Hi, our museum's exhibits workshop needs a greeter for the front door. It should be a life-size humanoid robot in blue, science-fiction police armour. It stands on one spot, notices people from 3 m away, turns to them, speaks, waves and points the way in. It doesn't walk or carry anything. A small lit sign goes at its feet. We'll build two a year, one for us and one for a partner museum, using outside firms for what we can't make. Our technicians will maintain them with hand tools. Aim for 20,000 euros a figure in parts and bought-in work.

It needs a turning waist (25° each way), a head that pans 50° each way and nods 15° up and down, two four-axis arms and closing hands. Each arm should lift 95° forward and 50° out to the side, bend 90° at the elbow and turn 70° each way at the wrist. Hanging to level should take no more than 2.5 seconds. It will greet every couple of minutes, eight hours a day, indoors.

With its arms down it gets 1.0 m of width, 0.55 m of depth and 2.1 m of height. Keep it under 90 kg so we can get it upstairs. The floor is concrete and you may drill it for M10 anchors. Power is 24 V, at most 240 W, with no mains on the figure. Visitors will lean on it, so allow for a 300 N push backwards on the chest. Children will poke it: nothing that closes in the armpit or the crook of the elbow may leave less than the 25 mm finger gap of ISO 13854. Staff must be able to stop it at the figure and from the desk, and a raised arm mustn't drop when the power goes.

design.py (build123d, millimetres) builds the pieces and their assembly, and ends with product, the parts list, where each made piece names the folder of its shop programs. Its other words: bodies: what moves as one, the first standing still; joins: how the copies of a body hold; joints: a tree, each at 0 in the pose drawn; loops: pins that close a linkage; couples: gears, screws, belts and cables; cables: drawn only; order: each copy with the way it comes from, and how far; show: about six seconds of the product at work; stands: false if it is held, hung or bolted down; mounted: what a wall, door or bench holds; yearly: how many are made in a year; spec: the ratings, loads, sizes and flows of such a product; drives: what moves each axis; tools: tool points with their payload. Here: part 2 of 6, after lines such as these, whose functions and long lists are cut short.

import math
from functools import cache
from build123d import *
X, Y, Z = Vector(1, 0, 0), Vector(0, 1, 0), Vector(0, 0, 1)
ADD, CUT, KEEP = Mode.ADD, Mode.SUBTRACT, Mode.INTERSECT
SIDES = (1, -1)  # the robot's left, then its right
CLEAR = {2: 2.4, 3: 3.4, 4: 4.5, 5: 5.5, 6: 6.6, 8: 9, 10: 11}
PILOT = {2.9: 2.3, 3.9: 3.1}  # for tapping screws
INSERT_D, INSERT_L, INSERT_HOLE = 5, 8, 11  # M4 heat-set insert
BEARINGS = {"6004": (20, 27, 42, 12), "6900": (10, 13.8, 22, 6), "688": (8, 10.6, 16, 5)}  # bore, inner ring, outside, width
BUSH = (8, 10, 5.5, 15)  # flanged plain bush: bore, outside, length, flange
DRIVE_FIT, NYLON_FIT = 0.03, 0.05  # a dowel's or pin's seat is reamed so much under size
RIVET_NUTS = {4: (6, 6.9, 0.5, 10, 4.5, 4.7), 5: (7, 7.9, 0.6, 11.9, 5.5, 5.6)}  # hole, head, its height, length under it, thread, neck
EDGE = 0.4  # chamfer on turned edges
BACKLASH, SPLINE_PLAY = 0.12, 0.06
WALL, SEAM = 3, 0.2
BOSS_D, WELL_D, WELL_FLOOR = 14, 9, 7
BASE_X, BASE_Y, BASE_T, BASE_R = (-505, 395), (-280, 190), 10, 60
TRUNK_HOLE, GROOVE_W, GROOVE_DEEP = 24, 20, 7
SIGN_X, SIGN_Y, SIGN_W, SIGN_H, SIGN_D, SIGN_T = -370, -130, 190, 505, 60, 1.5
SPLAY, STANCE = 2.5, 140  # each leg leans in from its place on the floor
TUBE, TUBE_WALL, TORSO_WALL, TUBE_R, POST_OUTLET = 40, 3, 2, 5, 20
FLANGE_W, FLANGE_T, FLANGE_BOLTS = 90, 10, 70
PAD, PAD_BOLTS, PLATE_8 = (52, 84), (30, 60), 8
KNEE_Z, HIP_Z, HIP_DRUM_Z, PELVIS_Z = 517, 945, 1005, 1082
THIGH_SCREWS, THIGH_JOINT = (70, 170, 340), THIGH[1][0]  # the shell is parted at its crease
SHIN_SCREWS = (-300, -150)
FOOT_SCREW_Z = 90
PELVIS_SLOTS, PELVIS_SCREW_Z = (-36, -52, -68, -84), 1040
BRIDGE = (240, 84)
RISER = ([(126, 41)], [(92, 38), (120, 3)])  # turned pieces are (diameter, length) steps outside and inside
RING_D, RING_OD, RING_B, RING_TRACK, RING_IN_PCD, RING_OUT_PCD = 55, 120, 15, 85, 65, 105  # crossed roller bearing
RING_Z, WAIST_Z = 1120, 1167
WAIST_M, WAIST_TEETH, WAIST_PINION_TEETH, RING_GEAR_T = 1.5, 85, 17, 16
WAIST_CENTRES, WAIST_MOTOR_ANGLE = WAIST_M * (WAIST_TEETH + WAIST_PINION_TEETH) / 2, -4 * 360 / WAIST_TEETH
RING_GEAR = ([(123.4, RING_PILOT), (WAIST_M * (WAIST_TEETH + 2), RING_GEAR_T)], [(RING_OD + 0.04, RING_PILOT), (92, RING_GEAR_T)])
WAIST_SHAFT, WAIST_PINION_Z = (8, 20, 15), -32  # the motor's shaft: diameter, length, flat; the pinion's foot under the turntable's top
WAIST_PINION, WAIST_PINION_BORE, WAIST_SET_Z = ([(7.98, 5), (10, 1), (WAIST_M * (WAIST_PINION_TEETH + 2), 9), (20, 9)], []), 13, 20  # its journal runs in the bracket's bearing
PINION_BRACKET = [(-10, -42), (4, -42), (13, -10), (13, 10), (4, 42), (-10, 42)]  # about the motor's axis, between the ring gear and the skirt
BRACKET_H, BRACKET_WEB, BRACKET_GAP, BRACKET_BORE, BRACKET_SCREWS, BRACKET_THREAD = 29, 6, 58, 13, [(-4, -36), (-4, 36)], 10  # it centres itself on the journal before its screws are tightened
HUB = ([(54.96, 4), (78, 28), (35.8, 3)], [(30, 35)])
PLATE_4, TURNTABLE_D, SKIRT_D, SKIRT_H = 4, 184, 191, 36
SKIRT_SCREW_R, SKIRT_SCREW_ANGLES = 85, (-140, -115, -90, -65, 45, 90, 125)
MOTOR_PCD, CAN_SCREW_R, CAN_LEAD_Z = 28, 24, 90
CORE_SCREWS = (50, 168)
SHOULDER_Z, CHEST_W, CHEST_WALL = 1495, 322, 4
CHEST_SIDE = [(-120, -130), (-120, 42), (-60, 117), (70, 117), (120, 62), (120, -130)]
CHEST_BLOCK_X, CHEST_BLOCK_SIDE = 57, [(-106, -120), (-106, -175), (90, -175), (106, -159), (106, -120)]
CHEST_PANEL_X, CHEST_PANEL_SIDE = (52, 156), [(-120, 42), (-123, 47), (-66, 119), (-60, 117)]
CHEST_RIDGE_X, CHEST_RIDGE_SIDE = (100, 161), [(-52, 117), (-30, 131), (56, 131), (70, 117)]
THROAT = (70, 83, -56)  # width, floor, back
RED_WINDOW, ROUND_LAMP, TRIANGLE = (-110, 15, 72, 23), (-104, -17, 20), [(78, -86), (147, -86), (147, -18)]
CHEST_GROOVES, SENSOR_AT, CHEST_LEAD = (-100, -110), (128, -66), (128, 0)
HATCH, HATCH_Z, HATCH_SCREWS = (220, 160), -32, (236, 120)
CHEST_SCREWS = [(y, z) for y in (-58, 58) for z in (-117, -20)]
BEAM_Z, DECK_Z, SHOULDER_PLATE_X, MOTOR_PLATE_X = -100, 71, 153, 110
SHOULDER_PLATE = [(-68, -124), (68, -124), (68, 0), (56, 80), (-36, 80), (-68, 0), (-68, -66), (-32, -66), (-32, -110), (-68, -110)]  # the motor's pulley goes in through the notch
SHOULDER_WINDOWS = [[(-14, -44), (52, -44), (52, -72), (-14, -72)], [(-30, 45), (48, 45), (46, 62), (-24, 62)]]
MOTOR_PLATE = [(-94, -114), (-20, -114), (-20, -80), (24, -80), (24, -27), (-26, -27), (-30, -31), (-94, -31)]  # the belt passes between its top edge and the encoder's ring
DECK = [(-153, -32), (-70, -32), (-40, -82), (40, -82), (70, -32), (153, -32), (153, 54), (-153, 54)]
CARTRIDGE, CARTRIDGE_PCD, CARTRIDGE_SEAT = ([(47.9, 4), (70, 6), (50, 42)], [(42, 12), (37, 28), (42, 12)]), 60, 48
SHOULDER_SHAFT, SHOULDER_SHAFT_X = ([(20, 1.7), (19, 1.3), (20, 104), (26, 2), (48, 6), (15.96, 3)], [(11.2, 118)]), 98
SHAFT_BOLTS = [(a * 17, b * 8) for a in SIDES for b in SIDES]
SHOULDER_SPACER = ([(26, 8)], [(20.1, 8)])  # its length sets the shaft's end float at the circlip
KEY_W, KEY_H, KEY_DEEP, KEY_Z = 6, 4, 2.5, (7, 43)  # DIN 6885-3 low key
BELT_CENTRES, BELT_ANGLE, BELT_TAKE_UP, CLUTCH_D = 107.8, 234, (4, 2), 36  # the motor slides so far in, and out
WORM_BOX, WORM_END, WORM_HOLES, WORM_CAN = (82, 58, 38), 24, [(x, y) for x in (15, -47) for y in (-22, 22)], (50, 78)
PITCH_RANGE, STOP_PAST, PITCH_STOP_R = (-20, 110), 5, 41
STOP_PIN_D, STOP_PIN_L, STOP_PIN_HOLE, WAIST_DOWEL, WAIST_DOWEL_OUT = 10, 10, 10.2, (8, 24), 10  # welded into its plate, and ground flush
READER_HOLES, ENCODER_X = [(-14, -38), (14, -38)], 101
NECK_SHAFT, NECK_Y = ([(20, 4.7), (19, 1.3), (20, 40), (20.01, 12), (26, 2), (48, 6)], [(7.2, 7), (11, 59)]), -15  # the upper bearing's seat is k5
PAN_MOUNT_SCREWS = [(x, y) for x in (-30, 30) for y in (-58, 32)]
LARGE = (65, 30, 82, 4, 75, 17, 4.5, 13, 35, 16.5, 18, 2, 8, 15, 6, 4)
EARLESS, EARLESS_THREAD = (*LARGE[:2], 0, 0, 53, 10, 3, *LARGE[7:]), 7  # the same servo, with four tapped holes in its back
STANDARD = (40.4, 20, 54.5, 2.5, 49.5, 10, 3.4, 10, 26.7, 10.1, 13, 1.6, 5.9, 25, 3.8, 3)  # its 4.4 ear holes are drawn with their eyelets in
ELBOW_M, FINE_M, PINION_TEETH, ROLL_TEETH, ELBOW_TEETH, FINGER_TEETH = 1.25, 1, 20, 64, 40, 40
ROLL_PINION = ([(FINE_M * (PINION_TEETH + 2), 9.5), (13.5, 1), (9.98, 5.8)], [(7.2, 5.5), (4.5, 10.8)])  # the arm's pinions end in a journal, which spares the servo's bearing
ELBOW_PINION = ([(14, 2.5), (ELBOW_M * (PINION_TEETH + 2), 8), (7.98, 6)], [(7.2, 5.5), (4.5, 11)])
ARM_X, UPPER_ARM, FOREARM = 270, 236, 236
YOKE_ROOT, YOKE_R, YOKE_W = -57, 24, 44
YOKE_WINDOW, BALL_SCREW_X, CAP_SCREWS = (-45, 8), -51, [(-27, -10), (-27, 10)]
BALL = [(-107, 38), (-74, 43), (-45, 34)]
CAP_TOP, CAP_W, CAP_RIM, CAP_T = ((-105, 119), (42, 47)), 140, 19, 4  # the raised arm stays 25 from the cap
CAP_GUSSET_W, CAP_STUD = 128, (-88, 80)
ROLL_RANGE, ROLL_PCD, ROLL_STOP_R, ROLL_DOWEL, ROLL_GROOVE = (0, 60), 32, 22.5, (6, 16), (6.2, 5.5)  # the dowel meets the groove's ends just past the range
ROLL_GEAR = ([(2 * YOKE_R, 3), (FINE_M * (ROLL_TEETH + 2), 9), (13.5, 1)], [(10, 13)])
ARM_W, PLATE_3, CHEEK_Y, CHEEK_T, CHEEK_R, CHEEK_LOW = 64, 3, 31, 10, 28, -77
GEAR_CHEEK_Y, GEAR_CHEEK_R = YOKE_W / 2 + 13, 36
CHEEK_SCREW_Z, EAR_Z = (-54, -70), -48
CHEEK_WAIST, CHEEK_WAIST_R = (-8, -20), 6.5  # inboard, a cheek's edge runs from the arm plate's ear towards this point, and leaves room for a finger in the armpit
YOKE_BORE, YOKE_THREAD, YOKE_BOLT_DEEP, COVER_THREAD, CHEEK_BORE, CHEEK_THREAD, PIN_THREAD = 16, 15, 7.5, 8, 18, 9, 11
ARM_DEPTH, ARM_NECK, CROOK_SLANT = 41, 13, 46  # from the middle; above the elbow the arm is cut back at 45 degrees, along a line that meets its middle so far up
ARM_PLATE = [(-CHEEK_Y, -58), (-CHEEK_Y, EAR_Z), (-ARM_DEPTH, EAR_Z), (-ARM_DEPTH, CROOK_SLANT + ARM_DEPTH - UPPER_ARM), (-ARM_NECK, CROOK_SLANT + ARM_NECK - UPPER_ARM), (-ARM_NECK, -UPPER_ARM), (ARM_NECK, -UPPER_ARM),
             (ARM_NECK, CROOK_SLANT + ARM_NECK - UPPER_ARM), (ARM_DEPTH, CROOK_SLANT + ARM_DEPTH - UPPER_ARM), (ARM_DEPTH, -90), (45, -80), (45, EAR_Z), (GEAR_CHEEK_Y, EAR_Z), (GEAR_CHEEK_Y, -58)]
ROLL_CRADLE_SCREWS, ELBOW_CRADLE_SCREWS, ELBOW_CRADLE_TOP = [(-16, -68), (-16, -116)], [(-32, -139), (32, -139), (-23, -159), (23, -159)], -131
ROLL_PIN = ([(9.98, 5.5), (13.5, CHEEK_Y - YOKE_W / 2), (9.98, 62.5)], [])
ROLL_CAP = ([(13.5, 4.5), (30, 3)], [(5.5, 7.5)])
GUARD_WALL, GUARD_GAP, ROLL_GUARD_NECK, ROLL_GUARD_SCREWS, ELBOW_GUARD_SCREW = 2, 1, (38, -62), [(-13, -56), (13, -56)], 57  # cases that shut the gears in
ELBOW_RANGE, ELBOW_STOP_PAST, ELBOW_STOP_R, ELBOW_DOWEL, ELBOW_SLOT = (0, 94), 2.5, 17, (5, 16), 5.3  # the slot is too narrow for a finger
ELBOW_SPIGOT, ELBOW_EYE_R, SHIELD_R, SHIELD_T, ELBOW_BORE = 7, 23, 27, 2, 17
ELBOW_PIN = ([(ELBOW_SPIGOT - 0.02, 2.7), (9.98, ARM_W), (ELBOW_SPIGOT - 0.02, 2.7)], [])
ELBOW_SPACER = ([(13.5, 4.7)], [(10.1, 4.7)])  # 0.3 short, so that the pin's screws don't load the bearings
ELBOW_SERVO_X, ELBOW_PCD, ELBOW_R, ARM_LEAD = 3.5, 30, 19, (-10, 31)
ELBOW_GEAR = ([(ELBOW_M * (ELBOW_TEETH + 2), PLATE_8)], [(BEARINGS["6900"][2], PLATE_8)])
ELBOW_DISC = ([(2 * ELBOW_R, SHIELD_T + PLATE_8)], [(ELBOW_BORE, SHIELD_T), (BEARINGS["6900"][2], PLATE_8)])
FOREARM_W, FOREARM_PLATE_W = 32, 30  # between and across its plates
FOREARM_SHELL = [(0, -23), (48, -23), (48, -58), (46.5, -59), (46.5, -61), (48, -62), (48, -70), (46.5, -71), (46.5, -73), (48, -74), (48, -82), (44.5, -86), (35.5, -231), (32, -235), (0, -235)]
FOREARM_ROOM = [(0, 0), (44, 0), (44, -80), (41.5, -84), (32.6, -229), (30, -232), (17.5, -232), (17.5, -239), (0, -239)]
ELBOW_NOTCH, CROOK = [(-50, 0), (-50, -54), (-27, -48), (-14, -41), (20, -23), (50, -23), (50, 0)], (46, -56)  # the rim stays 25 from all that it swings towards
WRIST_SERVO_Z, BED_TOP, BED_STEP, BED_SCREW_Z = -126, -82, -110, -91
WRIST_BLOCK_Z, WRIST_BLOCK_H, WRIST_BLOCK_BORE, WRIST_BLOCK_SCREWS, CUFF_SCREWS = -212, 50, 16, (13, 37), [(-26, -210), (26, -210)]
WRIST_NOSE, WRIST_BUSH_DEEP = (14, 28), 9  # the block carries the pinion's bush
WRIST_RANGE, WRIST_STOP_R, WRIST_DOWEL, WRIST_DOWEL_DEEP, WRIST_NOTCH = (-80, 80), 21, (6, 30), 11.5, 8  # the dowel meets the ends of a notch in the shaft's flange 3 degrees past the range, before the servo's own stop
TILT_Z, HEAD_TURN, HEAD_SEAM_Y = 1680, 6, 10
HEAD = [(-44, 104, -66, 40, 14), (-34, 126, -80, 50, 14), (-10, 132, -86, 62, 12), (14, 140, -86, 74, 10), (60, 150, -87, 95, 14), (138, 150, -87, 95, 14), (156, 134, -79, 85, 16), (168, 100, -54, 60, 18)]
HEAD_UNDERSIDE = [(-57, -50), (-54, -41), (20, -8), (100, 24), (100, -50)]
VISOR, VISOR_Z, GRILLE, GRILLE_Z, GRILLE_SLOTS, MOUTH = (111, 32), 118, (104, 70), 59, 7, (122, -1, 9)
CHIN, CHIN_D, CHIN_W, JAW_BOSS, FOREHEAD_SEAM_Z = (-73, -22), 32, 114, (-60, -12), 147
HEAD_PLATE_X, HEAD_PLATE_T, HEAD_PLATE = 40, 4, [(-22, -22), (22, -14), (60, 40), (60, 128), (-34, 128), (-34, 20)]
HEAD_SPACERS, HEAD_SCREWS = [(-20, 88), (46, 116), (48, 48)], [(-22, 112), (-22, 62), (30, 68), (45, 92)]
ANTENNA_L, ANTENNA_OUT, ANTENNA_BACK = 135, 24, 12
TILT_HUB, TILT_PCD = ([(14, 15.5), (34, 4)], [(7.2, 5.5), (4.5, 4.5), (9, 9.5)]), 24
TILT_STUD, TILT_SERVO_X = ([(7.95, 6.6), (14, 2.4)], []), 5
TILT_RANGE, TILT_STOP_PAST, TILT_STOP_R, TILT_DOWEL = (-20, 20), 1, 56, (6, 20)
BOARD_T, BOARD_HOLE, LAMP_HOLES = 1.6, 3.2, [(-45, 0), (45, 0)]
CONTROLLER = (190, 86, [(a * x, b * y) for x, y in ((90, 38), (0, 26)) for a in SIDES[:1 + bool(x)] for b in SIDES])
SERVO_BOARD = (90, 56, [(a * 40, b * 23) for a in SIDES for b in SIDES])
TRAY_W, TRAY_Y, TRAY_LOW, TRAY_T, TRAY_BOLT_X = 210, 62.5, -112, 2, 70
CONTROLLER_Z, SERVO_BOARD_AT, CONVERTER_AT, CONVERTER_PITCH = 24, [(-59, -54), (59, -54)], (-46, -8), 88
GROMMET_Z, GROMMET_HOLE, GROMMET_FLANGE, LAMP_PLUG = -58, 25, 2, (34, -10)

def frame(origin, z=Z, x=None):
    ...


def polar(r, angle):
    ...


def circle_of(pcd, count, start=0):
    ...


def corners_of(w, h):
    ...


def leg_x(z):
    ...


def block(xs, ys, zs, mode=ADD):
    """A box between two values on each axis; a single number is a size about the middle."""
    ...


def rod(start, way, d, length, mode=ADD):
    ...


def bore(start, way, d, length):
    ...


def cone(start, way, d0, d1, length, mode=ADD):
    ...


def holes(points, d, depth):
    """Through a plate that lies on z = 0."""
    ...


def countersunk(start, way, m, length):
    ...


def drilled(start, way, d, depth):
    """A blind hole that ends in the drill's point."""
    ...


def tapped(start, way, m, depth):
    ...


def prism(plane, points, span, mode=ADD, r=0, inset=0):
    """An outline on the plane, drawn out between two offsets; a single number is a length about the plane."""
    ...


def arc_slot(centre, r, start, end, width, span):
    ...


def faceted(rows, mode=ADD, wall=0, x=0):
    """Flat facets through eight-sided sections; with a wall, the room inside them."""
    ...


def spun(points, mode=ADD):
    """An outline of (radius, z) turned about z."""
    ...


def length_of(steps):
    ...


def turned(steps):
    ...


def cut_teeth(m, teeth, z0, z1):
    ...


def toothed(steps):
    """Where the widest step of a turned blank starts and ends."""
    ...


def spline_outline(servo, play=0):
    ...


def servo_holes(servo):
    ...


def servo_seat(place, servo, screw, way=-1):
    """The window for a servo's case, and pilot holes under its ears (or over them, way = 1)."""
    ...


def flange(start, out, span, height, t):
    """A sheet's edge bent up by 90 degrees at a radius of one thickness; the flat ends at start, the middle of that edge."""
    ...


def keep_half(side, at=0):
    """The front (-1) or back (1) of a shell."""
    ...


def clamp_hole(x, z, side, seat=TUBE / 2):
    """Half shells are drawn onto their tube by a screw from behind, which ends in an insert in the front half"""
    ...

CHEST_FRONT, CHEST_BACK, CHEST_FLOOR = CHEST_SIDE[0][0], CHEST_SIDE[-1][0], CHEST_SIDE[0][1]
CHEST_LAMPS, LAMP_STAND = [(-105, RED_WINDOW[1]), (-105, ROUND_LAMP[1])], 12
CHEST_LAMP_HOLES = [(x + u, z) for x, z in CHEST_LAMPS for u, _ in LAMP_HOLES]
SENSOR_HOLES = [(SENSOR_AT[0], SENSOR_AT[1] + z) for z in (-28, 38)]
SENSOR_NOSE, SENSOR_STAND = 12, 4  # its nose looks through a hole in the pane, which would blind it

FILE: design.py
def chest_half(side):
    half_w, inside = CHEST_W / 2, CHEST_FRONT + CHEST_WALL
    with BuildPart() as chest:
        prism(Plane.YZ, CHEST_SIDE, CHEST_W)
        chamfer(chest.edges().filter_by(Axis.Z), 3)
        for s in SIDES:
            prism(Plane.YZ, CHEST_BLOCK_SIDE, (s * CHEST_BLOCK_X, s * half_w))
            prism(Plane.YZ, CHEST_PANEL_SIDE, tuple(s * x for x in CHEST_PANEL_X))
            prism(Plane.YZ, CHEST_RIDGE_SIDE, tuple(s * x for x in CHEST_RIDGE_X))
        with BuildPart(mode=CUT):
            prism(Plane.YZ, CHEST_SIDE, CHEST_W - 2 * CHEST_WALL, inset=CHEST_WALL)
            for s in SIDES:
                prism(Plane.YZ, CHEST_BLOCK_SIDE, (s * (CHEST_BLOCK_X + CHEST_WALL), s * (half_w - CHEST_WALL)), inset=CHEST_WALL)
                block((s * (CHEST_RIDGE_X[0] + CHEST_WALL), s * (half_w - CHEST_WALL)), (-28, 54), (100, CHEST_RIDGE_SIDE[1][1] - CHEST_WALL))
            block(THROAT[0] + 2 * CHEST_WALL, (-120, THROAT[2] + CHEST_WALL), (THROAT[1] - WALL, 130), CUT)
        block(THROAT[0], (-120, THROAT[2]), (THROAT[1], 130), CUT)
        block(TUBE + 4, TUBE + 4, (CHEST_FLOOR, CHEST_FLOOR + CHEST_WALL), CUT)
        bore((-half_w, 0, 0), X, CARTRIDGE[0][1][0] + 2, CHEST_W)
        bore((0, NECK_Y, 100), Z, CARTRIDGE[0][2][0] + 2, 30)
        block(CARTRIDGE[0][2][0] + 2, (NECK_Y, 0), (100, 130), CUT)
        block(18, (0, NECK_Y + 54), (100, 130), CUT)  # the head's cable
        keep_half(side)
        for s in SIDES:
            for y, z in CHEST_SCREWS:
                if y * side > 0:
                    countersunk((s * half_w, y, z), -X * s, 4, CHEST_WALL)
        if side < 0:
            with BuildSketch(Plane.XZ.offset(-CHEST_FRONT)) as windows:
                with Locations(RED_WINDOW[:2]):
                    RectangleRounded(*RED_WINDOW[2:], 6)
                with Locations(ROUND_LAMP[:2]):
                    Circle(ROUND_LAMP[2] / 2)
                Polygon(*TRIANGLE, align=None)
            extrude(amount=-PLATE_3, mode=CUT)
            for window in windows.sketch.faces():
                extrude(Face(window.outer_wire().offset_2d(-2.5)), CHEST_WALL, dir=Y, mode=CUT)
            for z in CHEST_GROOVES:
                block((72, half_w - 8), (CHEST_FRONT, CHEST_FRONT + 1.2), (z - 1.5, z + 1.5), CUT)
            for points, high, deep in ((CHEST_LAMP_HOLES, LAMP_STAND, 10), (SENSOR_HOLES, SENSOR_STAND, 6)):
                for x, z in points:
                    rod((x, inside, z), Y, 7, high)
                    bore((x, inside + high, z), -Y, PILOT[2.9], deep)
        else:
            block(HATCH[0], (100, 130), (HATCH_Z - HATCH[1] / 2, HATCH_Z + HATCH[1] / 2), CUT)
            for x, z in corners_of(*HATCH_SCREWS):
                rod((x, CHEST_BACK, HATCH_Z + z), -Y, 12, INSERT_HOLE + 2)
                bore((x, CHEST_BACK, HATCH_Z + z), -Y, INSERT_D, INSERT_HOLE)
        for s in SIDES:
            bore((s * CHEST_LEAD[0], CHEST_LEAD[1], -180), Z, 8, 12)  # the waist's leads lie in the seam, so either half comes off
    return chest.part


@cache
def make_chest_front():
    return chest_half(-1)


@cache
def make_chest_back():
    return chest_half(1)


@cache
def make_chest_hatch():
    with BuildPart() as hatch:
        with BuildSketch():
            RectangleRounded(HATCH_SCREWS[0] + 20, HATCH[1] + 16, 10)
            with GridLocations(100, 12, 2, 8):
                SlotOverall(70, 4, mode=CUT)
        extrude(amount=SIGN_T)
        holes(corners_of(*HATCH_SCREWS), CLEAR[4], SIGN_T)
    return hatch.part


def pane(outline, opening=0):
    """A window's acrylic, glued into the rebate of its shell."""
    with BuildPart() as part:
        extrude(offset(outline, -0.25), PLATE_3)
        if opening:
            block(opening, opening, (0, PLATE_3), CUT)
    return part.part


@cache
def make_red_window():
    return pane(RectangleRounded(*RED_WINDOW[2:], 6))


@cache
def make_round_lamp_window():
    return pane(Circle(ROUND_LAMP[2] / 2))


@cache
def make_sensor_window():
    return pane(Polygon(*[(x - SENSOR_AT[0], z - SENSOR_AT[1]) for x, z in TRIANGLE], align=None), SENSOR_NOSE + 1)


@cache
def make_shoulder_ball():
    (x0, r0), (x1, r1), (x2, r2) = BALL
    with BuildPart() as ball:
        with BuildSketch():
            with BuildLine():
                ThreePointArc((x0, r0), (x1, r1), (x2, r2))
                Polyline((x2, r2), (x2, 0), (x0, 0), (x0, r0))
            make_face()
        revolve(axis=Axis.X)
        bore((x0, 0, 0), X, 2 * r0 - 5, YOKE_ROOT - x0 + 0.5)
        block((YOKE_ROOT - 2, 0), YOKE_W + 0.4, 2 * YOKE_R + 0.2, CUT)
        for s in SIDES:
            bore((BALL_SCREW_X, 0, 0), Z * s, CLEAR[4], 50)
            bore((BALL_SCREW_X, 0, s * (YOKE_R + 4)), Z * s, WELL_D, 30)
    return ball.part


@cache
def make_shoulder_cap():
    (x0, z0), (x1, z1) = CAP_TOP
    slope = (z1 - z0) / (x1 - x0)

    def under(x, depth):
        return x, z0 + slope * (x - x0) - depth

    with BuildPart() as cap:
        prism(Plane.XZ, [(x0, z0), (x1, z1), under(x1 - 7, CAP_RIM), under(x0, CAP_RIM)], CAP_W)
        prism(Plane.XZ, [under(x0, 12), under(-25, 12), (-45, 68), (x0, 68)], CAP_GUSSET_W)
        prism(Plane.XZ, [under(x0 + WALL, CAP_T), under(x1 + 5, CAP_T), (x1 + 5, 0), (x0 + WALL, 0)], CAP_GUSSET_W - 2 * WALL, CUT)
        prism(Plane.XZ, [under(-20, CAP_T), under(x1 + 5, CAP_T), (x1 + 5, 0), (-20, 0)], CAP_W - 2 * CAP_T, CUT)
        for s in SIDES:
            prism(Plane.XZ, [under(x0 - 1, 5), under(x1, 5), under(x1, 7.5), under(x0 - 1, 7.5)], (s * (CAP_W / 2 - 1.2), s * CAP_W), CUT)  # the seam along its rim
            cone((CAP_STUD[0], s * CAP_GUSSET_W / 2, CAP_STUD[1]), Y * s, 11, 8, 3)
        post_x = CAP_SCREWS[0][0]
        prism(Plane.XZ, [(post_x - 8, YOKE_R), (post_x + 8, YOKE_R), under(post_x + 8, 2), under(post_x - 8, 2)], 36)
        for x, y in CAP_SCREWS:
            bore((x, y, 0), Z, CLEAR[4], 100)
            bore((x, y, YOKE_R + 4), Z, WELL_D, 100)
    return cap.part


def forearm_half(side):
    with BuildPart() as shell:
        spun(FOREARM_SHELL)
        with BuildPart(mode=CUT):
            spun(FOREARM_ROOM)
            rod((0, side * TUBE / 2, BED_SCREW_Z), Y * side, BOSS_D, 50, CUT)
            for x, z in CUFF_SCREWS:  # these bosses lie against the forearm's plates
                block((math.copysign(ELBOW_SEAT + SEAM, x), 2 * x), 100, (z - 6, z + 6), CUT)
        prism(Plane.YZ, ELBOW_NOTCH, 100, CUT)
        block(CROOK[0], (-60, 0), (CROOK[1], 0), CUT)
        keep_half(side)
        clamp_hole(0, BED_SCREW_Z, side)
        for x, z in CUFF_SCREWS:
            clamp_hole(x, z, side, seat=SEAM if side < 0 else 10)
    return shell.part


@cache
def make_forearm_front():
    return forearm_half(-1)


@cache
def make_forearm_back():
    return forearm_half(1)


# ---------------------------------------------------------------- head covers
FACE_Y = HEAD[4][2]
FACE_IN = FACE_Y + 5  # the flat inside of the face
SPEAKER_HOLES, SPEAKER_Y, VISOR_LAMP_Y = corners_of(53, 53), FACE_IN + 8, FACE_IN + 16


def head_half(side):
    screws = [(y, z) for y, z in HEAD_SCREWS if (y - HEAD_SEAM_Y) * side > 0]
    seat = HEAD_PLATE_X + HEAD_PLATE_T
    with BuildPart() as head:
        faceted(HEAD)
        if side < 0:
            rod((-CHIN_W / 2, *CHIN), X, CHIN_D, CHIN_W)
            for s in SIDES:
                cone((s * (HEAD[2][1] / 2 - WALL), *JAW_BOSS), X * s, 24, 17, 7)
            block(200, (-100, FACE_Y + 5.2), (FOREHEAD_SEAM_Z - 1, FOREHEAD_SEAM_Z + 1), CUT)
        with BuildPart(mode=CUT):
            faceted(HEAD, wall=WALL)
            block(200, (-100, FACE_IN), (16, 140), CUT)
            for s in SIDES:
                for y, z in screws:
                    rod((s * seat, y, z), X * s, BOSS_D, 50, CUT)
        prism(Plane.YZ, HEAD_UNDERSIDE, 200, CUT)
        keep_half(side, HEAD_SEAM_Y)
        for s in SIDES:
            for y, z in screws:
                bore((s * seat, y, z), X * s, CLEAR[4], 50)
                if (y, z) != HEAD_SCREWS[-1]:  # the last is the antenna's
                    bore((s * (seat + 4), y, z), X * s, WELL_D, 50)
        if side < 0:
            with BuildSketch(Plane.XZ.offset(-FACE_Y - 1)):  # the brow round the visor
                with Locations((0, VISOR_Z)):
                    RectangleRounded(VISOR[0] + 9, VISOR[1] + 9, 9)
            extrude(amount=4)
            with BuildSketch(Plane.XZ.offset(-FACE_IN)):
                with Locations((0, VISOR_Z)):
                    RectangleRounded(VISOR[0] - 5, VISOR[1] - 5, 4)
                    Rectangle(2, VISOR[1], mode=CUT)
                with Locations((0, GRILLE_Z)):
                    RectangleRounded(GRILLE[0] - 18, GRILLE[1] - 26, 6)
            extrude(amount=10, mode=CUT)
            with BuildSketch(Plane.XZ.offset(-FACE_Y)):
                with Locations((0, VISOR_Z)):
                    RectangleRounded(*VISOR, 6)
            extrude(amount=PLATE_3, mode=CUT)
            block(GRILLE[0] + 0.4, (-100, FACE_Y + 2), (GRILLE_Z - GRILLE[1] / 2 - 0.2, GRILLE_Z + GRILLE[1] / 2 + 0.2), CUT)
            block(MOUTH[0], (-100, -70), MOUTH[1:], CUT)
            for x, z in SPEAKER_HOLES:
                rod((x, FACE_IN, GRILLE_Z + z), Y, 8, SPEAKER_Y - FACE_IN)
                bore((x, SPEAKER_Y, GRILLE_Z + z), -Y, PILOT[2.9], 9)
            for s in SIDES:
                x = s * LAMP_HOLES[1][0]
                block((x - s * 4, s * 66), (FACE_IN + 6, VISOR_LAMP_Y), (VISOR_Z - 4, VISOR_Z + 4))
                block((s * 62, s * 66), (FACE_IN, VISOR_LAMP_Y), (VISOR_Z - 4, VISOR_Z + 4))
                bore((x, VISOR_LAMP_Y, VISOR_Z), -Y, PILOT[2.9], 9)
    return head.part


@cache
def make_face_shell():
    return head_half(-1)


@cache
def make_skull():
    return head_half(1)


@cache
def make_visor_lens():
    return pane(RectangleRounded(*VISOR, 6))


@cache
def make_mouth_grille():
    with BuildPart() as grille:
        with BuildSketch():
            RectangleRounded(*GRILLE, 2)
            with GridLocations(12.5, 0, GRILLE_SLOTS, 1):
                SlotOverall(GRILLE[1] - 18, 5, rotation=90, mode=CUT)
        extrude(amount=4)
        chamfer(grille.faces().sort_by(Axis.Z)[-1].outer_wire().edges(), 1)
    return grille.part


@cache
def make_antenna():
    with BuildPart() as antenna:
        rod((0, 0, 0), X, 40, 6)
        cone((6, 0, 0), X, 40, 30, 4)
        for x, z, thick, wide in ((5, 10, 8, 22), (ANTENNA_OUT, ANTENNA_L, 6, 9)):
            with BuildSketch(Plane.XY.offset(z)):
                with Locations((x, 0)):
                    RectangleRounded(thick, wide, 2)
        loft()
        bore((0, 0, 0), X, CLEAR[4], 10)
        bore((4, 0, 0), X, WELL_D, 10)
    return antenna.part


# ---------------------------------------------------------------- steel frames
PAD_Z = PELVIS_Z - 2 * PLATE_8
POST_ENDS = [(z - KNEE_Z) / math.cos(math.radians(SPLAY)) for z in (BASE_T + FLANGE_T, PAD_Z)]  # along the leg, from the knee
POST_SCREWS = [*SHIN_SCREWS, *THIGH_SCREWS, 0, HIP_Z - KNEE_Z, *[(z - KNEE_Z) / math.cos(math.radians(SPLAY)) for z in (BASE_T + FOOT_SCREW_Z, PELVIS_SCREW_Z)]]
PAD_SCREWS = [(s * leg_x(PAD_Z) + x, y) for s in SIDES for x, y in corners_of(*PAD_BOLTS)]
RING_SCREWS, HUB_SCREWS = circle_of(RING_OUT_PCD, 8, 22.5), circle_of(RING_IN_PCD, 8, 22.5)
WAIST_DOWELS = [polar(RING_OUT_PCD / 2, 90 + s * 45) for s in SIDES]
WAIST_STOP = (0, RING_OUT_PCD / 2)
WAIST_UNITS = [Rot(0, 0, WAIST_MOTOR_ANGLE) * Pos(s * WAIST_CENTRES, 0, 0) for s in SIDES]  # motor, encoder
SPINE_L = SHOULDER_Z + BEAM_Z - TUBE / 2 - WAIST_Z
MOTOR_AXIS = polar(BELT_CENTRES, BELT_ANGLE)
WORM_SCREWS = [(MOTOR_AXIS[0] + y, MOTOR_AXIS[1] - x) for x, y in WORM_HOLES]
PITCH_STOP_GAP = 13  # degrees between the stop screw and a pin that it touches
PITCH_STOPS = [polar(PITCH_STOP_R, 90 - a) for a in (PITCH_RANGE[0] - STOP_PAST - PITCH_STOP_GAP, PITCH_RANGE[1] + STOP_PAST + PITCH_STOP_GAP)]
SHOULDER_TAPPED = circle_of(CARTRIDGE_PCD, 4) + CHEST_SCREWS
TRAY_BOLTS = [(s * TRAY_BOLT_X, TRAY_Y - 20) for s in SIDES]


def flat_points(place, points):
    return [tuple((place * Pos(*p)).position)[:2] for p in points]


def tube(plane, low, high, wall):
    with BuildSketch(plane.offset(low)) as section:
        RectangleRounded(TUBE, TUBE, TUBE_R)
        RectangleRounded(TUBE - 2 * wall, TUBE - 2 * wall, TUBE_R - wall, mode=CUT)
    extrude(section.sketch, high - low)


@cache
def make_foot_flange():
    with BuildPart() as plate:
        with BuildSketch():
            RectangleRounded(FLANGE_W, FLANGE_W, 10)
            Circle(TRUNK_HOLE / 2 + 2, mode=CUT)  # the trunking goes in through it
        extrude(amount=FLANGE_T)
        holes(corners_of(FLANGE_BOLTS, FLANGE_BOLTS), 10, FLANGE_T)
    return plate.part


@cache
def make_leg_post():
    with BuildPart() as post:
        tube(Plane.XY, POST_ENDS[0] - 5, POST_ENDS[1] + 5, TUBE_WALL)
        for z, way in zip(POST_ENDS, (-1, 1)):  # both ends are mitred, to lie level
            with Locations(Pos(0, 0, z) * Rot(0, SPLAY, 0)):
                block(60, 60, (0, way * 20), CUT)
        for z in POST_SCREWS:
            bore((0, -TUBE / 2, z), Y, CLEAR[5], TUBE)
        bore((TUBE / 2, 0, HIP_DRUM_Z - KNEE_Z), -X, RIVET_NUTS[5][0], TUBE_WALL)
        bore((-TUBE / 2, 0, HIP_DRUM_Z - KNEE_Z), X, POST_OUTLET, TUBE_WALL)  # the trunk cable's way out
    return post.part


@cache
def make_hip_pad():
    with BuildPart() as plate:
        with BuildSketch():
            RectangleRounded(*PAD, 5)
            Circle(8, mode=CUT)
        extrude(amount=PLATE_8)
        holes(corners_of(*PAD_BOLTS), 6, PLATE_8)
    return plate.part


@cache
def make_pelvis_bridge():
    with BuildPart() as plate:
        with BuildSketch():
            RectangleRounded(*BRIDGE, 8)
            Circle(RISER[0][0][0] / 2)
            Circle(30, mode=CUT)
        extrude(amount=PLATE_8)
        holes(RING_SCREWS, 5, PLATE_8)
        for x, y in PAD_SCREWS:
            countersunk((x, y, PLATE_8), -Z, 6, PLATE_8)
    return plate.part


TURNTABLE_HOLES = {  # diameter: places
    CLEAR[5]: HUB_SCREWS,
    CLEAR[4]: [polar(SKIRT_SCREW_R, a) for a in SKIRT_SCREW_ANGLES] + [p for unit in WAIST_UNITS for p in flat_points(unit, [(0, CAN_SCREW_R), (0, -CAN_SCREW_R)])]
    + flat_points(WAIST_UNITS[0], BRACKET_SCREWS),
    CLEAR[3]: [p for unit in WAIST_UNITS for p in flat_points(unit, circle_of(MOTOR_PCD, 4, 45))],
    20.2: [p for unit in WAIST_UNITS for p in flat_points(unit, [(0, 0)])],
    HUB[0][-1][0] + 0.2: [(0, 0)],
    STOP_PIN_HOLE: [WAIST_STOP],
}


@cache
def make_turntable():
    with BuildPart() as plate:
        rod((0, 0, 0), Z, TURNTABLE_D, PLATE_4)
        for d, points in TURNTABLE_HOLES.items():
            holes(points, d, PLATE_4)
    return plate.part


@cache
def make_spine():
    with BuildPart() as spine:
        tube(Plane.XY, 0, SPINE_L, TORSO_WALL)
        for z in CORE_SCREWS:
            bore((0, -TUBE / 2, z), Y, CLEAR[5], TUBE)
    return spine.part


@cache
def make_shoulder_beam():
    with BuildPart() as beam:
        tube(Plane.YZ, -SHOULDER_PLATE_X, SHOULDER_PLATE_X, TORSO_WALL)
        bore((0, 0, -TUBE / 2), Z, GROMMET_HOLE, TUBE)
        for s in SIDES:
            bore((s * TRAY_BOLT_X, TUBE / 2, 0), -Y, RIVET_NUTS[4][0], TORSO_WALL)
    return beam.part


@cache
def make_shoulder_plate():
    with BuildPart() as plate:
        prism(Plane.XY, SHOULDER_PLATE, (0, PLATE_4), r=4)
        for window in SHOULDER_WINDOWS:
            prism(Plane.XY, window, 20, CUT, r=4)
        holes([max(WORM_SCREWS)], 14, PLATE_4)  # for the driver
        holes([(0, 0)], CARTRIDGE_SEAT, PLATE_4)
        holes(SHOULDER_TAPPED, 4, PLATE_4)
        holes(PITCH_STOPS, STOP_PIN_HOLE, PLATE_4)
    return plate.part


@cache
def make_stop_pin():
    with BuildPart() as pin:
        rod((0, 0, 0), Z, STOP_PIN_D, STOP_PIN_L)
    return pin.part


@cache
def make_motor_plate():
    with BuildPart() as plate:
        prism(Plane.XY, MOTOR_PLATE, (0, PLATE_4))
        with BuildSketch():  # slots along the belt, to fit and tension it
            for points, width in ((WORM_SCREWS, CLEAR[5]), ([MOTOR_AXIS], 20)):
                with Locations(*(Vector(p) + Vector(polar((BELT_TAKE_UP[1] - BELT_TAKE_UP[0]) / 2, BELT_ANGLE)) for p in points)):
                    SlotCenterToCenter(sum(BELT_TAKE_UP), width, rotation=BELT_ANGLE)
        extrude(amount=PLATE_4, mode=CUT)
        holes(READER_HOLES, 3, PLATE_4)
    return plate.part


DECK_TAPPED = [(x, y + NECK_Y) for x, y in circle_of(CARTRIDGE_PCD, 4, 45)] + TRAY_BOLTS


@cache
def make_neck_deck():
    with BuildPart() as plate:
        prism(Plane.XY, DECK, (0, PLATE_4))
        with BuildSketch():
            with Locations((-116, 11), (116, 11)):
                RectangleRounded(50, 56, 8)
        extrude(amount=PLATE_4, mode=CUT)
        holes([(0, NECK_Y)], CARTRIDGE_SEAT, PLATE_4)
        holes([(x, y + NECK_Y) for x, y in PAN_MOUNT_SCREWS], CLEAR[4], PLATE_4)
        holes(DECK_TAPPED, 4, PLATE_4)
    return plate.part


BOARD_SCREWS = [(x, CONTROLLER_Z + z) for x, z in CONTROLLER[2]] + [(u + x, v + z) for u, v in SERVO_BOARD_AT for x, z in SERVO_BOARD[2]]
CONVERTER_SCREWS = [(CONVERTER_AT[0], CONVERTER_AT[1] + s * CONVERTER_PITCH / 2) for s in SIDES]
TRAY_TOP = DECK_Z + PLATE_4 + TRAY_T


@cache
def make_electronics_tray():
    bend = 2 * TRAY_T
    with BuildPart() as tray:
        block(TRAY_W, (TRAY_LOW, TRAY_TOP - bend), (0, TRAY_T))
        for s in SIDES:
            flange((s * TRAY_BOLT_X, TRAY_TOP - bend, 0), Y, 30, 30, TRAY_T)
            block((s * (TRAY_BOLT_X - 15), s * (TRAY_BOLT_X - 18)), (TRAY_TOP - bend - 3, TRAY_TOP), (0, TRAY_T), CUT)
            block((s * (TRAY_BOLT_X + 15), s * (TRAY_BOLT_X + 18)), (TRAY_TOP - bend - 3, TRAY_TOP), (0, TRAY_T), CUT)
        holes(BOARD_SCREWS, 4.2, TRAY_T)
        holes(CONVERTER_SCREWS, PILOT[3.9], TRAY_T)
        holes([(0, GROMMET_Z)], GROMMET_HOLE, TRAY_T)
        holes([(s * TRAY_BOLT_X, BEAM_Z) for s in SIDES], CLEAR[5], TRAY_T)
        for x, y in TRAY_BOLTS:
            bore((x, TRAY_TOP - TRAY_T, TRAY_Y - y), Y, CLEAR[5], TRAY_T)
    return tray.part


# ---------------------------------------------------------------- waist, shoulder and neck drives
def plain_turning(steps):
    with BuildPart() as part:
        turned(steps)
    return part.part


@cache
def make_bearing_riser():
    with BuildPart() as riser:
        turned(RISER)
        holes(RING_SCREWS, CLEAR[5], length_of(RISER))
    return riser.part


@cache
def make_ring_gear():
    with BuildPart() as gear:
        turned(RING_GEAR)
        cut_teeth(WAIST_M, WAIST_TEETH, *toothed(RING_GEAR))
        holes(RING_SCREWS, CLEAR[5], length_of(RING_GEAR))
        holes(WAIST_DOWELS, WAIST_DOWEL[0] - DRIVE_FIT, length_of(RING_GEAR))
    return gear.part

@cache
def make_waist_hub():
    with BuildPart() as hub:
        turned(HUB)
        holes(HUB_SCREWS, CLEAR[5], length_of(HUB))
    return hub.part


@cache
def make_waist_pinion():
    top, d = (0, 0, length_of(WAIST_PINION)), WAIST_SHAFT[0]
    with BuildPart() as pinion:
        turned(WAIST_PINION)
        cut_teeth(WAIST_M, WAIST_PINION_TEETH, *toothed(WAIST_PINION))
        drilled(top, -Z, d, WAIST_PINION_BORE)
        cone(top, -Z, d + 2 * EDGE, d, EDGE, CUT)
        bore((0, 0, WAIST_SET_Z), X, 4, 12)
    return pinion.part


@cache
def make_pinion_bracket():
    with BuildPart() as bracket:
        prism(Plane.XY, PINION_BRACKET, (0, BRACKET_H))
        block(40, BRACKET_GAP, (BRACKET_WEB, BRACKET_H), CUT)
        bore((0, 0, BRACKET_WEB), -Z, *BEARINGS["688"][2:])
        holes([(0, 0)], BRACKET_BORE, BRACKET_WEB)
        for x, y in BRACKET_SCREWS:
            tapped((x, y, BRACKET_H), -Z, 4, BRACKET_THREAD)
    return bracket.part


@cache
def make_bearing_cartridge():
    with BuildPart() as cartridge:
        turned(CARTRIDGE)
        holes(circle_of(CARTRIDGE_PCD, 4), CLEAR[4], 12)
    return cartridge.part


SHOULDER_FLANGE_Z = sum(length for _, length in SHOULDER_SHAFT[0][:4])


@cache
def make_shoulder_shaft():
    with BuildPart() as shaft:
        turned(SHOULDER_SHAFT)
        with BuildSketch(Plane.YZ.offset(10 - KEY_DEEP)):
            with Locations((0, sum(KEY_Z) / 2)):
                SlotOverall(KEY_Z[1] - KEY_Z[0], KEY_W, rotation=90)
        extrude(amount=KEY_H, mode=CUT)
        for x, y in SHAFT_BOLTS:
            countersunk((x, y, SHOULDER_FLANGE_Z), Z, 4, 6)
    return shaft.part


@cache
def make_shoulder_spacer():
    return plain_turning(SHOULDER_SPACER)


@cache
def make_neck_shaft():
    with BuildPart() as shaft:
        turned(NECK_SHAFT)
        prism(Plane.XY, spline_outline(LARGE, SPLINE_PLAY), (0, NECK_SHAFT[1][0][1]), CUT)  # 15-tooth servo spline
        for x, y in SHAFT_BOLTS:
            bore((x, y, length_of(NECK_SHAFT)), -Z, 4, 6)
    return shaft.part


PAN_SERVO = frame((0, 0, -21.5), Z, Y)  # under the deck


@cache
def make_pan_servo_mount():
    with BuildPart() as mount:
        prism(Plane.XY, [(-37, -65), (37, -65), (37, 39), (-37, 39)], (PAN_SERVO.position.Z + LARGE[3], 0), r=6)
        servo_seat(PAN_SERVO, LARGE, 3.9, way=1)
        bore((0, 0, -10), Z, 30, 10)
        for x, y in PAN_MOUNT_SCREWS:
            bore((x, y, 0), -Z, PILOT[3.9], 14)
        for x, y in circle_of(CARTRIDGE_PCD, 4, 45):
            bore((x, y, 0), -Z, 6, 3)
    return mount.part


NECK_FLANGE_Z = SHOULDER_Z + DECK_Z - 6 + length_of(NECK_SHAFT) - TILT_Z
TILT_SERVO = frame((TILT_SERVO_X, 0, 0), X, -Z)
CRADLE_WALL_X, TILT_SEAT = TILT_SERVO_X - LARGE[8] - 6.4, (10, 7)  # the bush's seat is reamed after sintering
TILT_DOWEL_DEEP = TILT_DOWEL[1] - CRADLE_WALL_X - HEAD_PLATE_X - HEAD_PLATE_T + 0.2


@cache
def make_neck_cradle():
    with BuildPart() as cradle:
        rod((0, 0, NECK_FLANGE_Z - 7), Z, 64, 20)  # the dark neck
        bore((0, 0, NECK_FLANGE_Z - 7), Z, 54, 7)
        prism(Plane.YZ, [(-19, -27), (19, -27), (19, 63), (-13, 63), (-19, 57)], (CRADLE_WALL_X, TILT_SERVO_X))
        prism(Plane.XZ, [(-11, NECK_FLANGE_Z + 10), (TILT_SERVO_X, NECK_FLANGE_Z + 10), (TILT_SERVO_X, -26), (-11, -26)], 38)
        block((-28, -10), (-3, 3), (NECK_FLANGE_Z + 10, -26))
        servo_seat(TILT_SERVO, LARGE, 3.9)
        bore((CRADLE_WALL_X, 0, 0), X, *TILT_SEAT)
        bore((CRADLE_WALL_X, 0, TILT_STOP_R), X, TILT_DOWEL[0] - NYLON_FIT, TILT_DOWEL_DEEP)
        block((-27, -12), (0, 30), (30, 42), CUT)  # the servo's lead
        for x, y in SHAFT_BOLTS:
            bore((x, y, NECK_FLANGE_Z), Z, CLEAR[4], 6)
            bore((x, y, NECK_FLANGE_Z + 6), Z, 8, 130)
    return cradle.part


@cache
def make_tilt_hub():
    with BuildPart() as hub:
        turned(TILT_HUB)
        prism(Plane.XY, spline_outline(LARGE, SPLINE_PLAY), (0, TILT_HUB[1][0][1]), CUT)  # 15-tooth servo spline
        for x, y in circle_of(TILT_PCD, 4, 45):
            bore((x, y, length_of(TILT_HUB)), -Z, 3, 4)
    return hub.part


@cache
def make_tilt_stud():
    with BuildPart() as stud:
        turned(TILT_STUD)
        bore((0, 0, 0), Z, 4, length_of(TILT_STUD))
    return stud.part


@cache
def make_head_plate():
    with BuildPart() as plate:
        prism(Plane.XY, HEAD_PLATE, (0, HEAD_PLATE_T), r=8)
        prism(Plane.XY, [(-8, 68), (18, 68), (18, 84), (30, 112), (-8, 112)], 10, CUT, r=5)
        prism(Plane.XY, [(-22, 26), (32, 26), (32, 42), (-22, 42)], 10, CUT, r=5)
        arc_slot((0, 0), TILT_STOP_R, 90 + TILT_RANGE[0] - TILT_STOP_PAST, 90 + TILT_RANGE[1] + TILT_STOP_PAST, TILT_DOWEL[0] + 1, (0, HEAD_PLATE_T))
        holes([(0, 0)] + HEAD_SPACERS, CLEAR[4], HEAD_PLATE_T)
        holes(circle_of(TILT_PCD, 4, 45), CLEAR[3], HEAD_PLATE_T)
        holes(HEAD_SCREWS, 4, HEAD_PLATE_T)
    return plate.part


# ---------------------------------------------------------------- arms
ROLL_CENTRES, ELBOW_CENTRES, WRIST_CENTRES = FINE_M * (ROLL_TEETH + PINION_TEETH) / 2, ELBOW_M * (ELBOW_TEETH + PINION_TEETH) / 2, FINE_M * PINION_TEETH
ROLL_MIDDLE = sum(ROLL_RANGE) / 2  # the gear's first tooth points so far out from plumb, and its groove lies opposite
ROLL_GROOVE_ENDS = [180 + a - ROLL_MIDDLE for a in ROLL_RANGE]
ROLL_GEAR_SCREWS, YOKE_SCREWS = circle_of(ROLL_PCD, 3), circle_of(ROLL_PCD, 3, ROLL_MIDDLE - 90)
ROLL_SERVO = frame((0, YOKE_W / 2 - EARLESS[7], -ROLL_CENTRES), Y, Z)
ROLL_SERVO_FLOOR, ROLL_GUARD_Y = 2.5, YOKE_W / 2 + 0.5
ELBOW_SERVO = frame((ELBOW_SERVO_X, 0, ELBOW_CENTRES - UPPER_ARM), X, -Z)
ELBOW_SCREWS, ELBOW_SEAT = circle_of(ELBOW_PCD, 3, 60), FOREARM_W / 2 + PLATE_3
WRIST_SERVO = frame((0, WRIST_CENTRES, WRIST_SERVO_Z), -Z, Y)


@cache
def make_shoulder_yoke():
    with BuildPart() as yoke:
        with BuildSketch() as outline:  # the arm's leads come down between its root and its eye
            Polygon((0, YOKE_WINDOW[1]), (0, YOKE_R), (YOKE_ROOT, YOKE_R), (YOKE_ROOT, -YOKE_R), (YOKE_WINDOW[0], -YOKE_R), YOKE_WINDOW, align=None)
            Circle(YOKE_R)
            fillet(outline.vertices().filter_by_position(Axis.Y, YOKE_WINDOW[1] - 1, YOKE_WINDOW[1] + 1), 8.5)
        extrude(amount=YOKE_W)
        holes([(0, 0)], 10, YOKE_W)
        for x, y in YOKE_SCREWS:
            bore((x, y, 0), Z, 4.2, YOKE_W)
            bore((x, y, 0), Z, 5, YOKE_THREAD)
            bore((x, y, YOKE_W), -Z, 5, YOKE_THREAD)
        bore((YOKE_ROOT, 0, YOKE_W / 2), X, YOKE_BORE, 22)
        for up, across in SHAFT_BOLTS:
            tapped((YOKE_ROOT, up, YOKE_W / 2 + across), X, 4, YOKE_BOLT_DEEP)
        for s in SIDES:
            tapped((BALL_SCREW_X, s * YOKE_R, YOKE_W / 2), -Y * s, 4, COVER_THREAD)
        for x, across in CAP_SCREWS:
            tapped((x, YOKE_R, YOKE_W / 2 + across), -Y, 4, COVER_THREAD)
    return yoke.part


@cache
def make_roll_gear():
    _, face = toothed(ROLL_GEAR)
    with BuildPart() as gear:
        turned(ROLL_GEAR)
        cut_teeth(FINE_M, ROLL_TEETH, *toothed(ROLL_GEAR))
        arc_slot((0, 0), ROLL_STOP_R, *ROLL_GROOVE_ENDS, ROLL_GROOVE[0], (face - ROLL_GROOVE[1], face))
        for x, y in ROLL_GEAR_SCREWS:
            countersunk((x, y, face), -Z, 5, face)
    return gear.part


def cheek(r, leaves, shoulder, seats):
    """The left arm's, seen from the front. Outboard it leaves the round head at an angle, and runs straight from the shoulder down; inboard it is waisted."""
    with BuildSketch() as outline:
        Circle(r)
        Polygon(CHEEK_WAIST, (-ARM_W / 2, EAR_Z), (-ARM_W / 2, CHEEK_LOW), (ARM_W / 2, CHEEK_LOW), (ARM_W / 2, shoulder), polar(r, leaves), align=None)
        fillet(outline.vertices().sort_by_distance(CHEEK_WAIST)[0], CHEEK_WAIST_R)
    extrude(outline.sketch, CHEEK_T)
    for seat in seats:
        bore((*seat, CHEEK_T), -Z, *BEARINGS["6900"][2:])
    holes(seats, CHEEK_BORE, CHEEK_T)
    for s in SIDES:
        for z in CHEEK_SCREW_Z:
            tapped((s * ARM_W / 2, z, CHEEK_T / 2), -X * s, 4, CHEEK_THREAD)


GEAR_CHEEK_SEATS = [(0, 0), (0, -ROLL_CENTRES)]


def arm_cheek(side):
    with BuildPart() as part:
        cheek(CHEEK_R, 0, -19, [(0, 0)])
        if side > 0:  # its seat faces the rear
            mirror(about=Plane.YZ, mode=Mode.REPLACE)
    return part.part


def gear_cheek(side):  # its two seats set the roll gears' centres
    with BuildPart() as part:
        cheek(GEAR_CHEEK_R, -11, -24, GEAR_CHEEK_SEATS)
        holes([(0, ROLL_STOP_R)], ROLL_DOWEL[0] - DRIVE_FIT, CHEEK_T)
        holes(ROLL_GUARD_SCREWS, CLEAR[4], CHEEK_T)
        if side < 0:
            mirror(about=Plane.YZ, mode=Mode.REPLACE)
    return part.part


@cache
def make_left_arm_cheek():
    return arm_cheek(1)


@cache
def make_right_arm_cheek():
    return arm_cheek(-1)


@cache
def make_left_gear_cheek():
    return gear_cheek(1)


@cache
def make_right_gear_cheek():
    return gear_cheek(-1)


@cache
def make_roll_guard():  # the gear cheek is its lid
    deep, pinion = GEAR_CHEEK_Y - ROLL_GUARD_Y, (0, -ROLL_CENTRES)
    with BuildPart() as guard:
        rod((0, 0, 0), Z, 2 * GEAR_CHEEK_R, deep)
        block(ROLL_GUARD_NECK[0], (ROLL_GUARD_NECK[1], 0), (0, deep))
        bore((0, 0, GUARD_WALL), Z, max(ROLL_GEAR[0])[0] + 2 * GUARD_GAP, deep)
        holes([(0, 0)], ROLL_GEAR[0][0][0] + 2 * GUARD_GAP, deep)
        holes([pinion], max(ROLL_PINION[0])[0] + 2 * GUARD_GAP, deep)
        holes(ROLL_GUARD_SCREWS, PILOT[3.9], deep)
    return guard.part


FRONT_CHEEK_SCREWS, REAR_CHEEK_SCREWS = ([(y, z) for z in CHEEK_SCREW_Z] for y in (-CHEEK_Y - CHEEK_T / 2, GEAR_CHEEK_Y + CHEEK_T / 2))
ELBOW_AXIS, ELBOW_BUSH, ELBOW_GUARD_HOLE = ((0, z - UPPER_ARM) for z in (0, ELBOW_CENTRES, ELBOW_GUARD_SCREW))


@cache
def make_arm_plate():
    with BuildPart() as plate:
        with BuildSketch() as outline:
            Polygon(*ARM_PLATE, align=None)
            with Locations(ELBOW_AXIS):
                Circle(ELBOW_EYE_R)
            fillet(outline.vertices().filter_by_position(Axis.Y, 1 - UPPER_ARM, 0), 3)
            with Locations((14, -98)):
                SlotOverall(58, 24, rotation=90, mode=CUT)
            with Locations((0, -149)):
                SlotOverall(30, 18, rotation=90, mode=CUT)
        extrude(amount=PLATE_3)
        holes(FRONT_CHEEK_SCREWS + REAR_CHEEK_SCREWS + ROLL_CRADLE_SCREWS + ELBOW_CRADLE_SCREWS + [ELBOW_GUARD_HOLE], CLEAR[4], PLATE_3)
        holes([ELBOW_AXIS], ELBOW_SPIGOT, PLATE_3)  # these two are reamed, and set the elbow gears' centres
        holes([ELBOW_BUSH], BUSH[1], PLATE_3)
        arc_slot(ELBOW_AXIS, ELBOW_STOP_R, 270 - ELBOW_RANGE[1] - ELBOW_STOP_PAST, 270 - ELBOW_RANGE[0] + ELBOW_STOP_PAST, ELBOW_SLOT, (0, PLATE_3))
    return plate.part


@cache
def make_roll_pin():
    with BuildPart() as pin:
        turned(ROLL_PIN)
        tapped((0, 0, 0), Z, 5, PIN_THREAD)
        tapped((0, 0, length_of(ROLL_PIN)), -Z, 5, PIN_THREAD)
    return pin.part


@cache
def make_roll_cap():
    return plain_turning(ROLL_CAP)


def servo_pinion(steps, m, servo):
    with BuildPart() as pinion:
        turned(steps)
        cut_teeth(m, PINION_TEETH, *toothed(steps))
        prism(Plane.XY, spline_outline(servo, SPLINE_PLAY), (0, steps[1][0][1]), CUT)  # 15-tooth or 25-tooth servo spline
    return pinion.part


@cache
def make_roll_pinion():
    return servo_pinion(ROLL_PINION, FINE_M, LARGE)


@cache
def make_elbow_pinion():
    return servo_pinion(ELBOW_PINION, ELBOW_M, LARGE)


@cache
def make_roll_cradle():
    front, floor, (length, width), top = -CHEEK_Y + 0.5, ROLL_SERVO.position.Y - EARLESS[8], EARLESS[:2], EARLESS[9] - ROLL_CENTRES
    with BuildPart() as cradle:
        block(38, (front, ROLL_GUARD_Y), (top - length - 4, -17))  # its sides leave room for a finger in the armpit
        block(38, (front, -20), (-127, top - length))
        for _, z in ROLL_CRADLE_SCREWS:
            block(ARM_W, (front, -9), (z - 8, z + 8))
        for s in SIDES:
            rod((s * 13, -CHEEK_Y - 1, -127), Z, 9, 125 + CHEEK_LOW)  # twin rods down the front
        block(20, (-CHEEK_Y - 2, -CHEEK_Y + 1), (-127, CHEEK_LOW - 2))
        bore((0, front, 0), Y, 2 * (YOKE_R + GUARD_GAP), 60)  # it hugs the yoke, and leaves no nip
        block(width + 0.8, (floor, 30), (top - length - 0.4, top + 2), CUT)
        block(24, (-8, 30), (top - length - 5, top), CUT)  # the servo's two sockets
        for x, y in servo_holes(EARLESS):
            at = (ROLL_SERVO * Pos(x, y, -EARLESS[8])).position
            bore(at, -Y, CLEAR[3], 10)
            bore(at - Y * ROLL_SERVO_FLOOR, -Y, 6.5, 10)
        for s in SIDES:
            for y, z in ROLL_CRADLE_SCREWS:
                bore((s * ARM_W / 2, y, z), -X * s, PILOT[3.9], 12)
    return cradle.part


@cache
def make_elbow_cradle():
    top, slant, inner = ELBOW_CRADLE_TOP, CROOK_SLANT - UPPER_ARM, 18
    with BuildPart() as cradle:
        block((-FOREARM_W / 2 + 2, ELBOW_SERVO_X), 38, (9 - UPPER_ARM, top))
        for s in SIDES:
            prism(Plane.YZ, [(s * y, z) for y, z in ((inner, top), (ARM_DEPTH - 3, top), (ARM_DEPTH, top - 3), (ARM_DEPTH, slant + ARM_DEPTH), (inner, slant + inner))], ARM_W)
            for x in (-10, -0.5):
                rod((x, s * 17, 30 - UPPER_ARM), Z, 7, 42)
        servo_seat(ELBOW_SERVO, LARGE, 3.9)
        for s in SIDES:
            for y, z in ELBOW_CRADLE_SCREWS:
                bore((s * ARM_W / 2, y, z), -X * s, PILOT[3.9], 12)
            bore((ARM_LEAD[0], s * ARM_LEAD[1], top), -Z, 11, 60)  # way for the hand's leads
    return cradle.part


@cache
def make_elbow_guard():  # the shield closes it inboard, and the arm plate outboard
    deep, pinion, screw = ARM_W / 2 - ELBOW_SEAT - 0.4, (-ELBOW_CENTRES, 0), (-ELBOW_GUARD_SCREW, 0)
    rooms = [((0, 0), 2 * SHIELD_R + 1.2), (pinion, max(ELBOW_PINION[0])[0] + 2 * GUARD_GAP)]
    with BuildPart() as guard:
        for at, d in [*rooms, (screw, 5)]:
            rod((*at, 0), -Z, d + 2 * GUARD_WALL, deep)
        for at, d in rooms:
            bore((*at, -GUARD_WALL), -Z, d, deep)
        holes([(0, 0)], ELBOW_SPACER[0][0][0] + 0.5, deep)
        holes([pinion], BUSH[3] + 0.5, deep)
        holes([screw], PILOT[3.9], deep)
        reach = ELBOW_RANGE[1] + 2 * ELBOW_STOP_PAST
        arc_slot((0, 0), ELBOW_STOP_R, -reach, reach, ELBOW_DOWEL[0] + 2 * GUARD_GAP, (-GUARD_WALL, 0))
    return guard.part


@cache
def make_elbow_pin():
    with BuildPart() as pin:
        turned(ELBOW_PIN)
        tapped((0, 0, 0), Z, 5, PIN_THREAD)
        tapped((0, 0, length_of(ELBOW_PIN)), -Z, 5, PIN_THREAD)
    return pin.part


@cache
def make_elbow_spacer():
    return plain_turning(ELBOW_SPACER)


@cache
def make_elbow_gear():
    with BuildPart() as gear:
        turned(ELBOW_GEAR)
        cut_teeth(ELBOW_M, ELBOW_TEETH, 0, PLATE_8)
        holes(ELBOW_SCREWS, 3, PLATE_8)
        holes([(ELBOW_STOP_R, 0)], ELBOW_DOWEL[0] - DRIVE_FIT, PLATE_8)
    return gear.part


@cache
def make_elbow_shield():
    with BuildPart() as shield:
        rod((0, 0, 0), Z, 2 * SHIELD_R, SHIELD_T)
        holes([(0, 0)], ELBOW_BORE, SHIELD_T)
        holes(ELBOW_SCREWS, CLEAR[3], SHIELD_T)
        holes([(ELBOW_STOP_R, 0)], ELBOW_DOWEL[0] + 0.2, SHIELD_T)
    return shield.part


@cache
def make_elbow_disc():
    with BuildPart() as disc:
        turned(ELBOW_DISC)
        holes(ELBOW_SCREWS, 3, length_of(ELBOW_DISC))
    return disc.part


BED_SCREWS = [(s * 8, BED_SCREW_Z) for s in SIDES]
BLOCK_SCREWS = [(0, WRIST_BLOCK_Z + z) for z in WRIST_BLOCK_SCREWS]
FOREARM_GEAR_SCREWS = circle_of(ELBOW_PCD, 3, 90)


@cache
def make_forearm_plate():
    with BuildPart() as plate:
        prism(Plane.XY, [(x * FOREARM_PLATE_W / 2, z) for x, z in ((-1, 0), (-1, WRIST_BLOCK_Z), (1, WRIST_BLOCK_Z), (1, 0))], (0, PLATE_3), r=3)
        rod((0, 0, 0), Z, 2 * ELBOW_R, PLATE_3)
        holes([(0, 0)], ELBOW_BORE, PLATE_3)
        holes(FOREARM_GEAR_SCREWS + BED_SCREWS, CLEAR[3], PLATE_3)
        holes(BLOCK_SCREWS, CLEAR[4], PLATE_3)
    return plate.part


@cache
def make_wrist_servo_bed():
    with BuildPart() as bed:
        block(FOREARM_W, (-TUBE / 2, 38), (WRIST_SERVO_Z, BED_STEP))
        block(FOREARM_W, TUBE, (BED_STEP, BED_TOP))
        rod((0, 0, WRIST_SERVO_Z), Z, 76, 50, KEEP)
        servo_seat(WRIST_SERVO, STANDARD, 2.9)
        bore((0, -TUBE / 2, BED_SCREW_Z), Y, CLEAR[4], TUBE)
        for s in SIDES:
            for y, z in BED_SCREWS:
                bore((s * FOREARM_W / 2, y, z), -X * s, PILOT[2.9], 9)
    return bed.part


@cache
def make_wrist_block():
    with BuildPart() as housing:
        half = [(FOREARM_W / 2, -FOREARM_PLATE_W / 2), (FOREARM_W / 2, FOREARM_PLATE_W / 2), (WRIST_NOSE[0] / 2, WRIST_NOSE[1])]
        prism(Plane.XY, half + [(-x, y) for x, y in half[::-1]], (0, WRIST_BLOCK_H))
        bore((0, WRIST_CENTRES, WRIST_BLOCK_H), -Z, BUSH[1], WRIST_BUSH_DEEP)
        holes([(0, 0)], WRIST_BLOCK_BORE, WRIST_BLOCK_H)
        drilled((0, WRIST_STOP_R, 0), Z, WRIST_DOWEL[0] - DRIVE_FIT, WRIST_DOWEL_DEEP)
        bore((0, 0, 0), Z, *BEARINGS["6900"][2:])
        bore((0, 0, WRIST_BLOCK_H), -Z, *BEARINGS["6900"][2:])
        for z in WRIST_BLOCK_SCREWS:
            bore((-FOREARM_W / 2, 0, z), X, 4, FOREARM_W)
    return housing.part


WRIST_FLAT_Z, WRIST_NOTCH_ENDS = WRIST_BLOCK_Z + WRIST_BLOCK_H + FOREARM - 0.5, [180 + a for a in WRIST_RANGE]
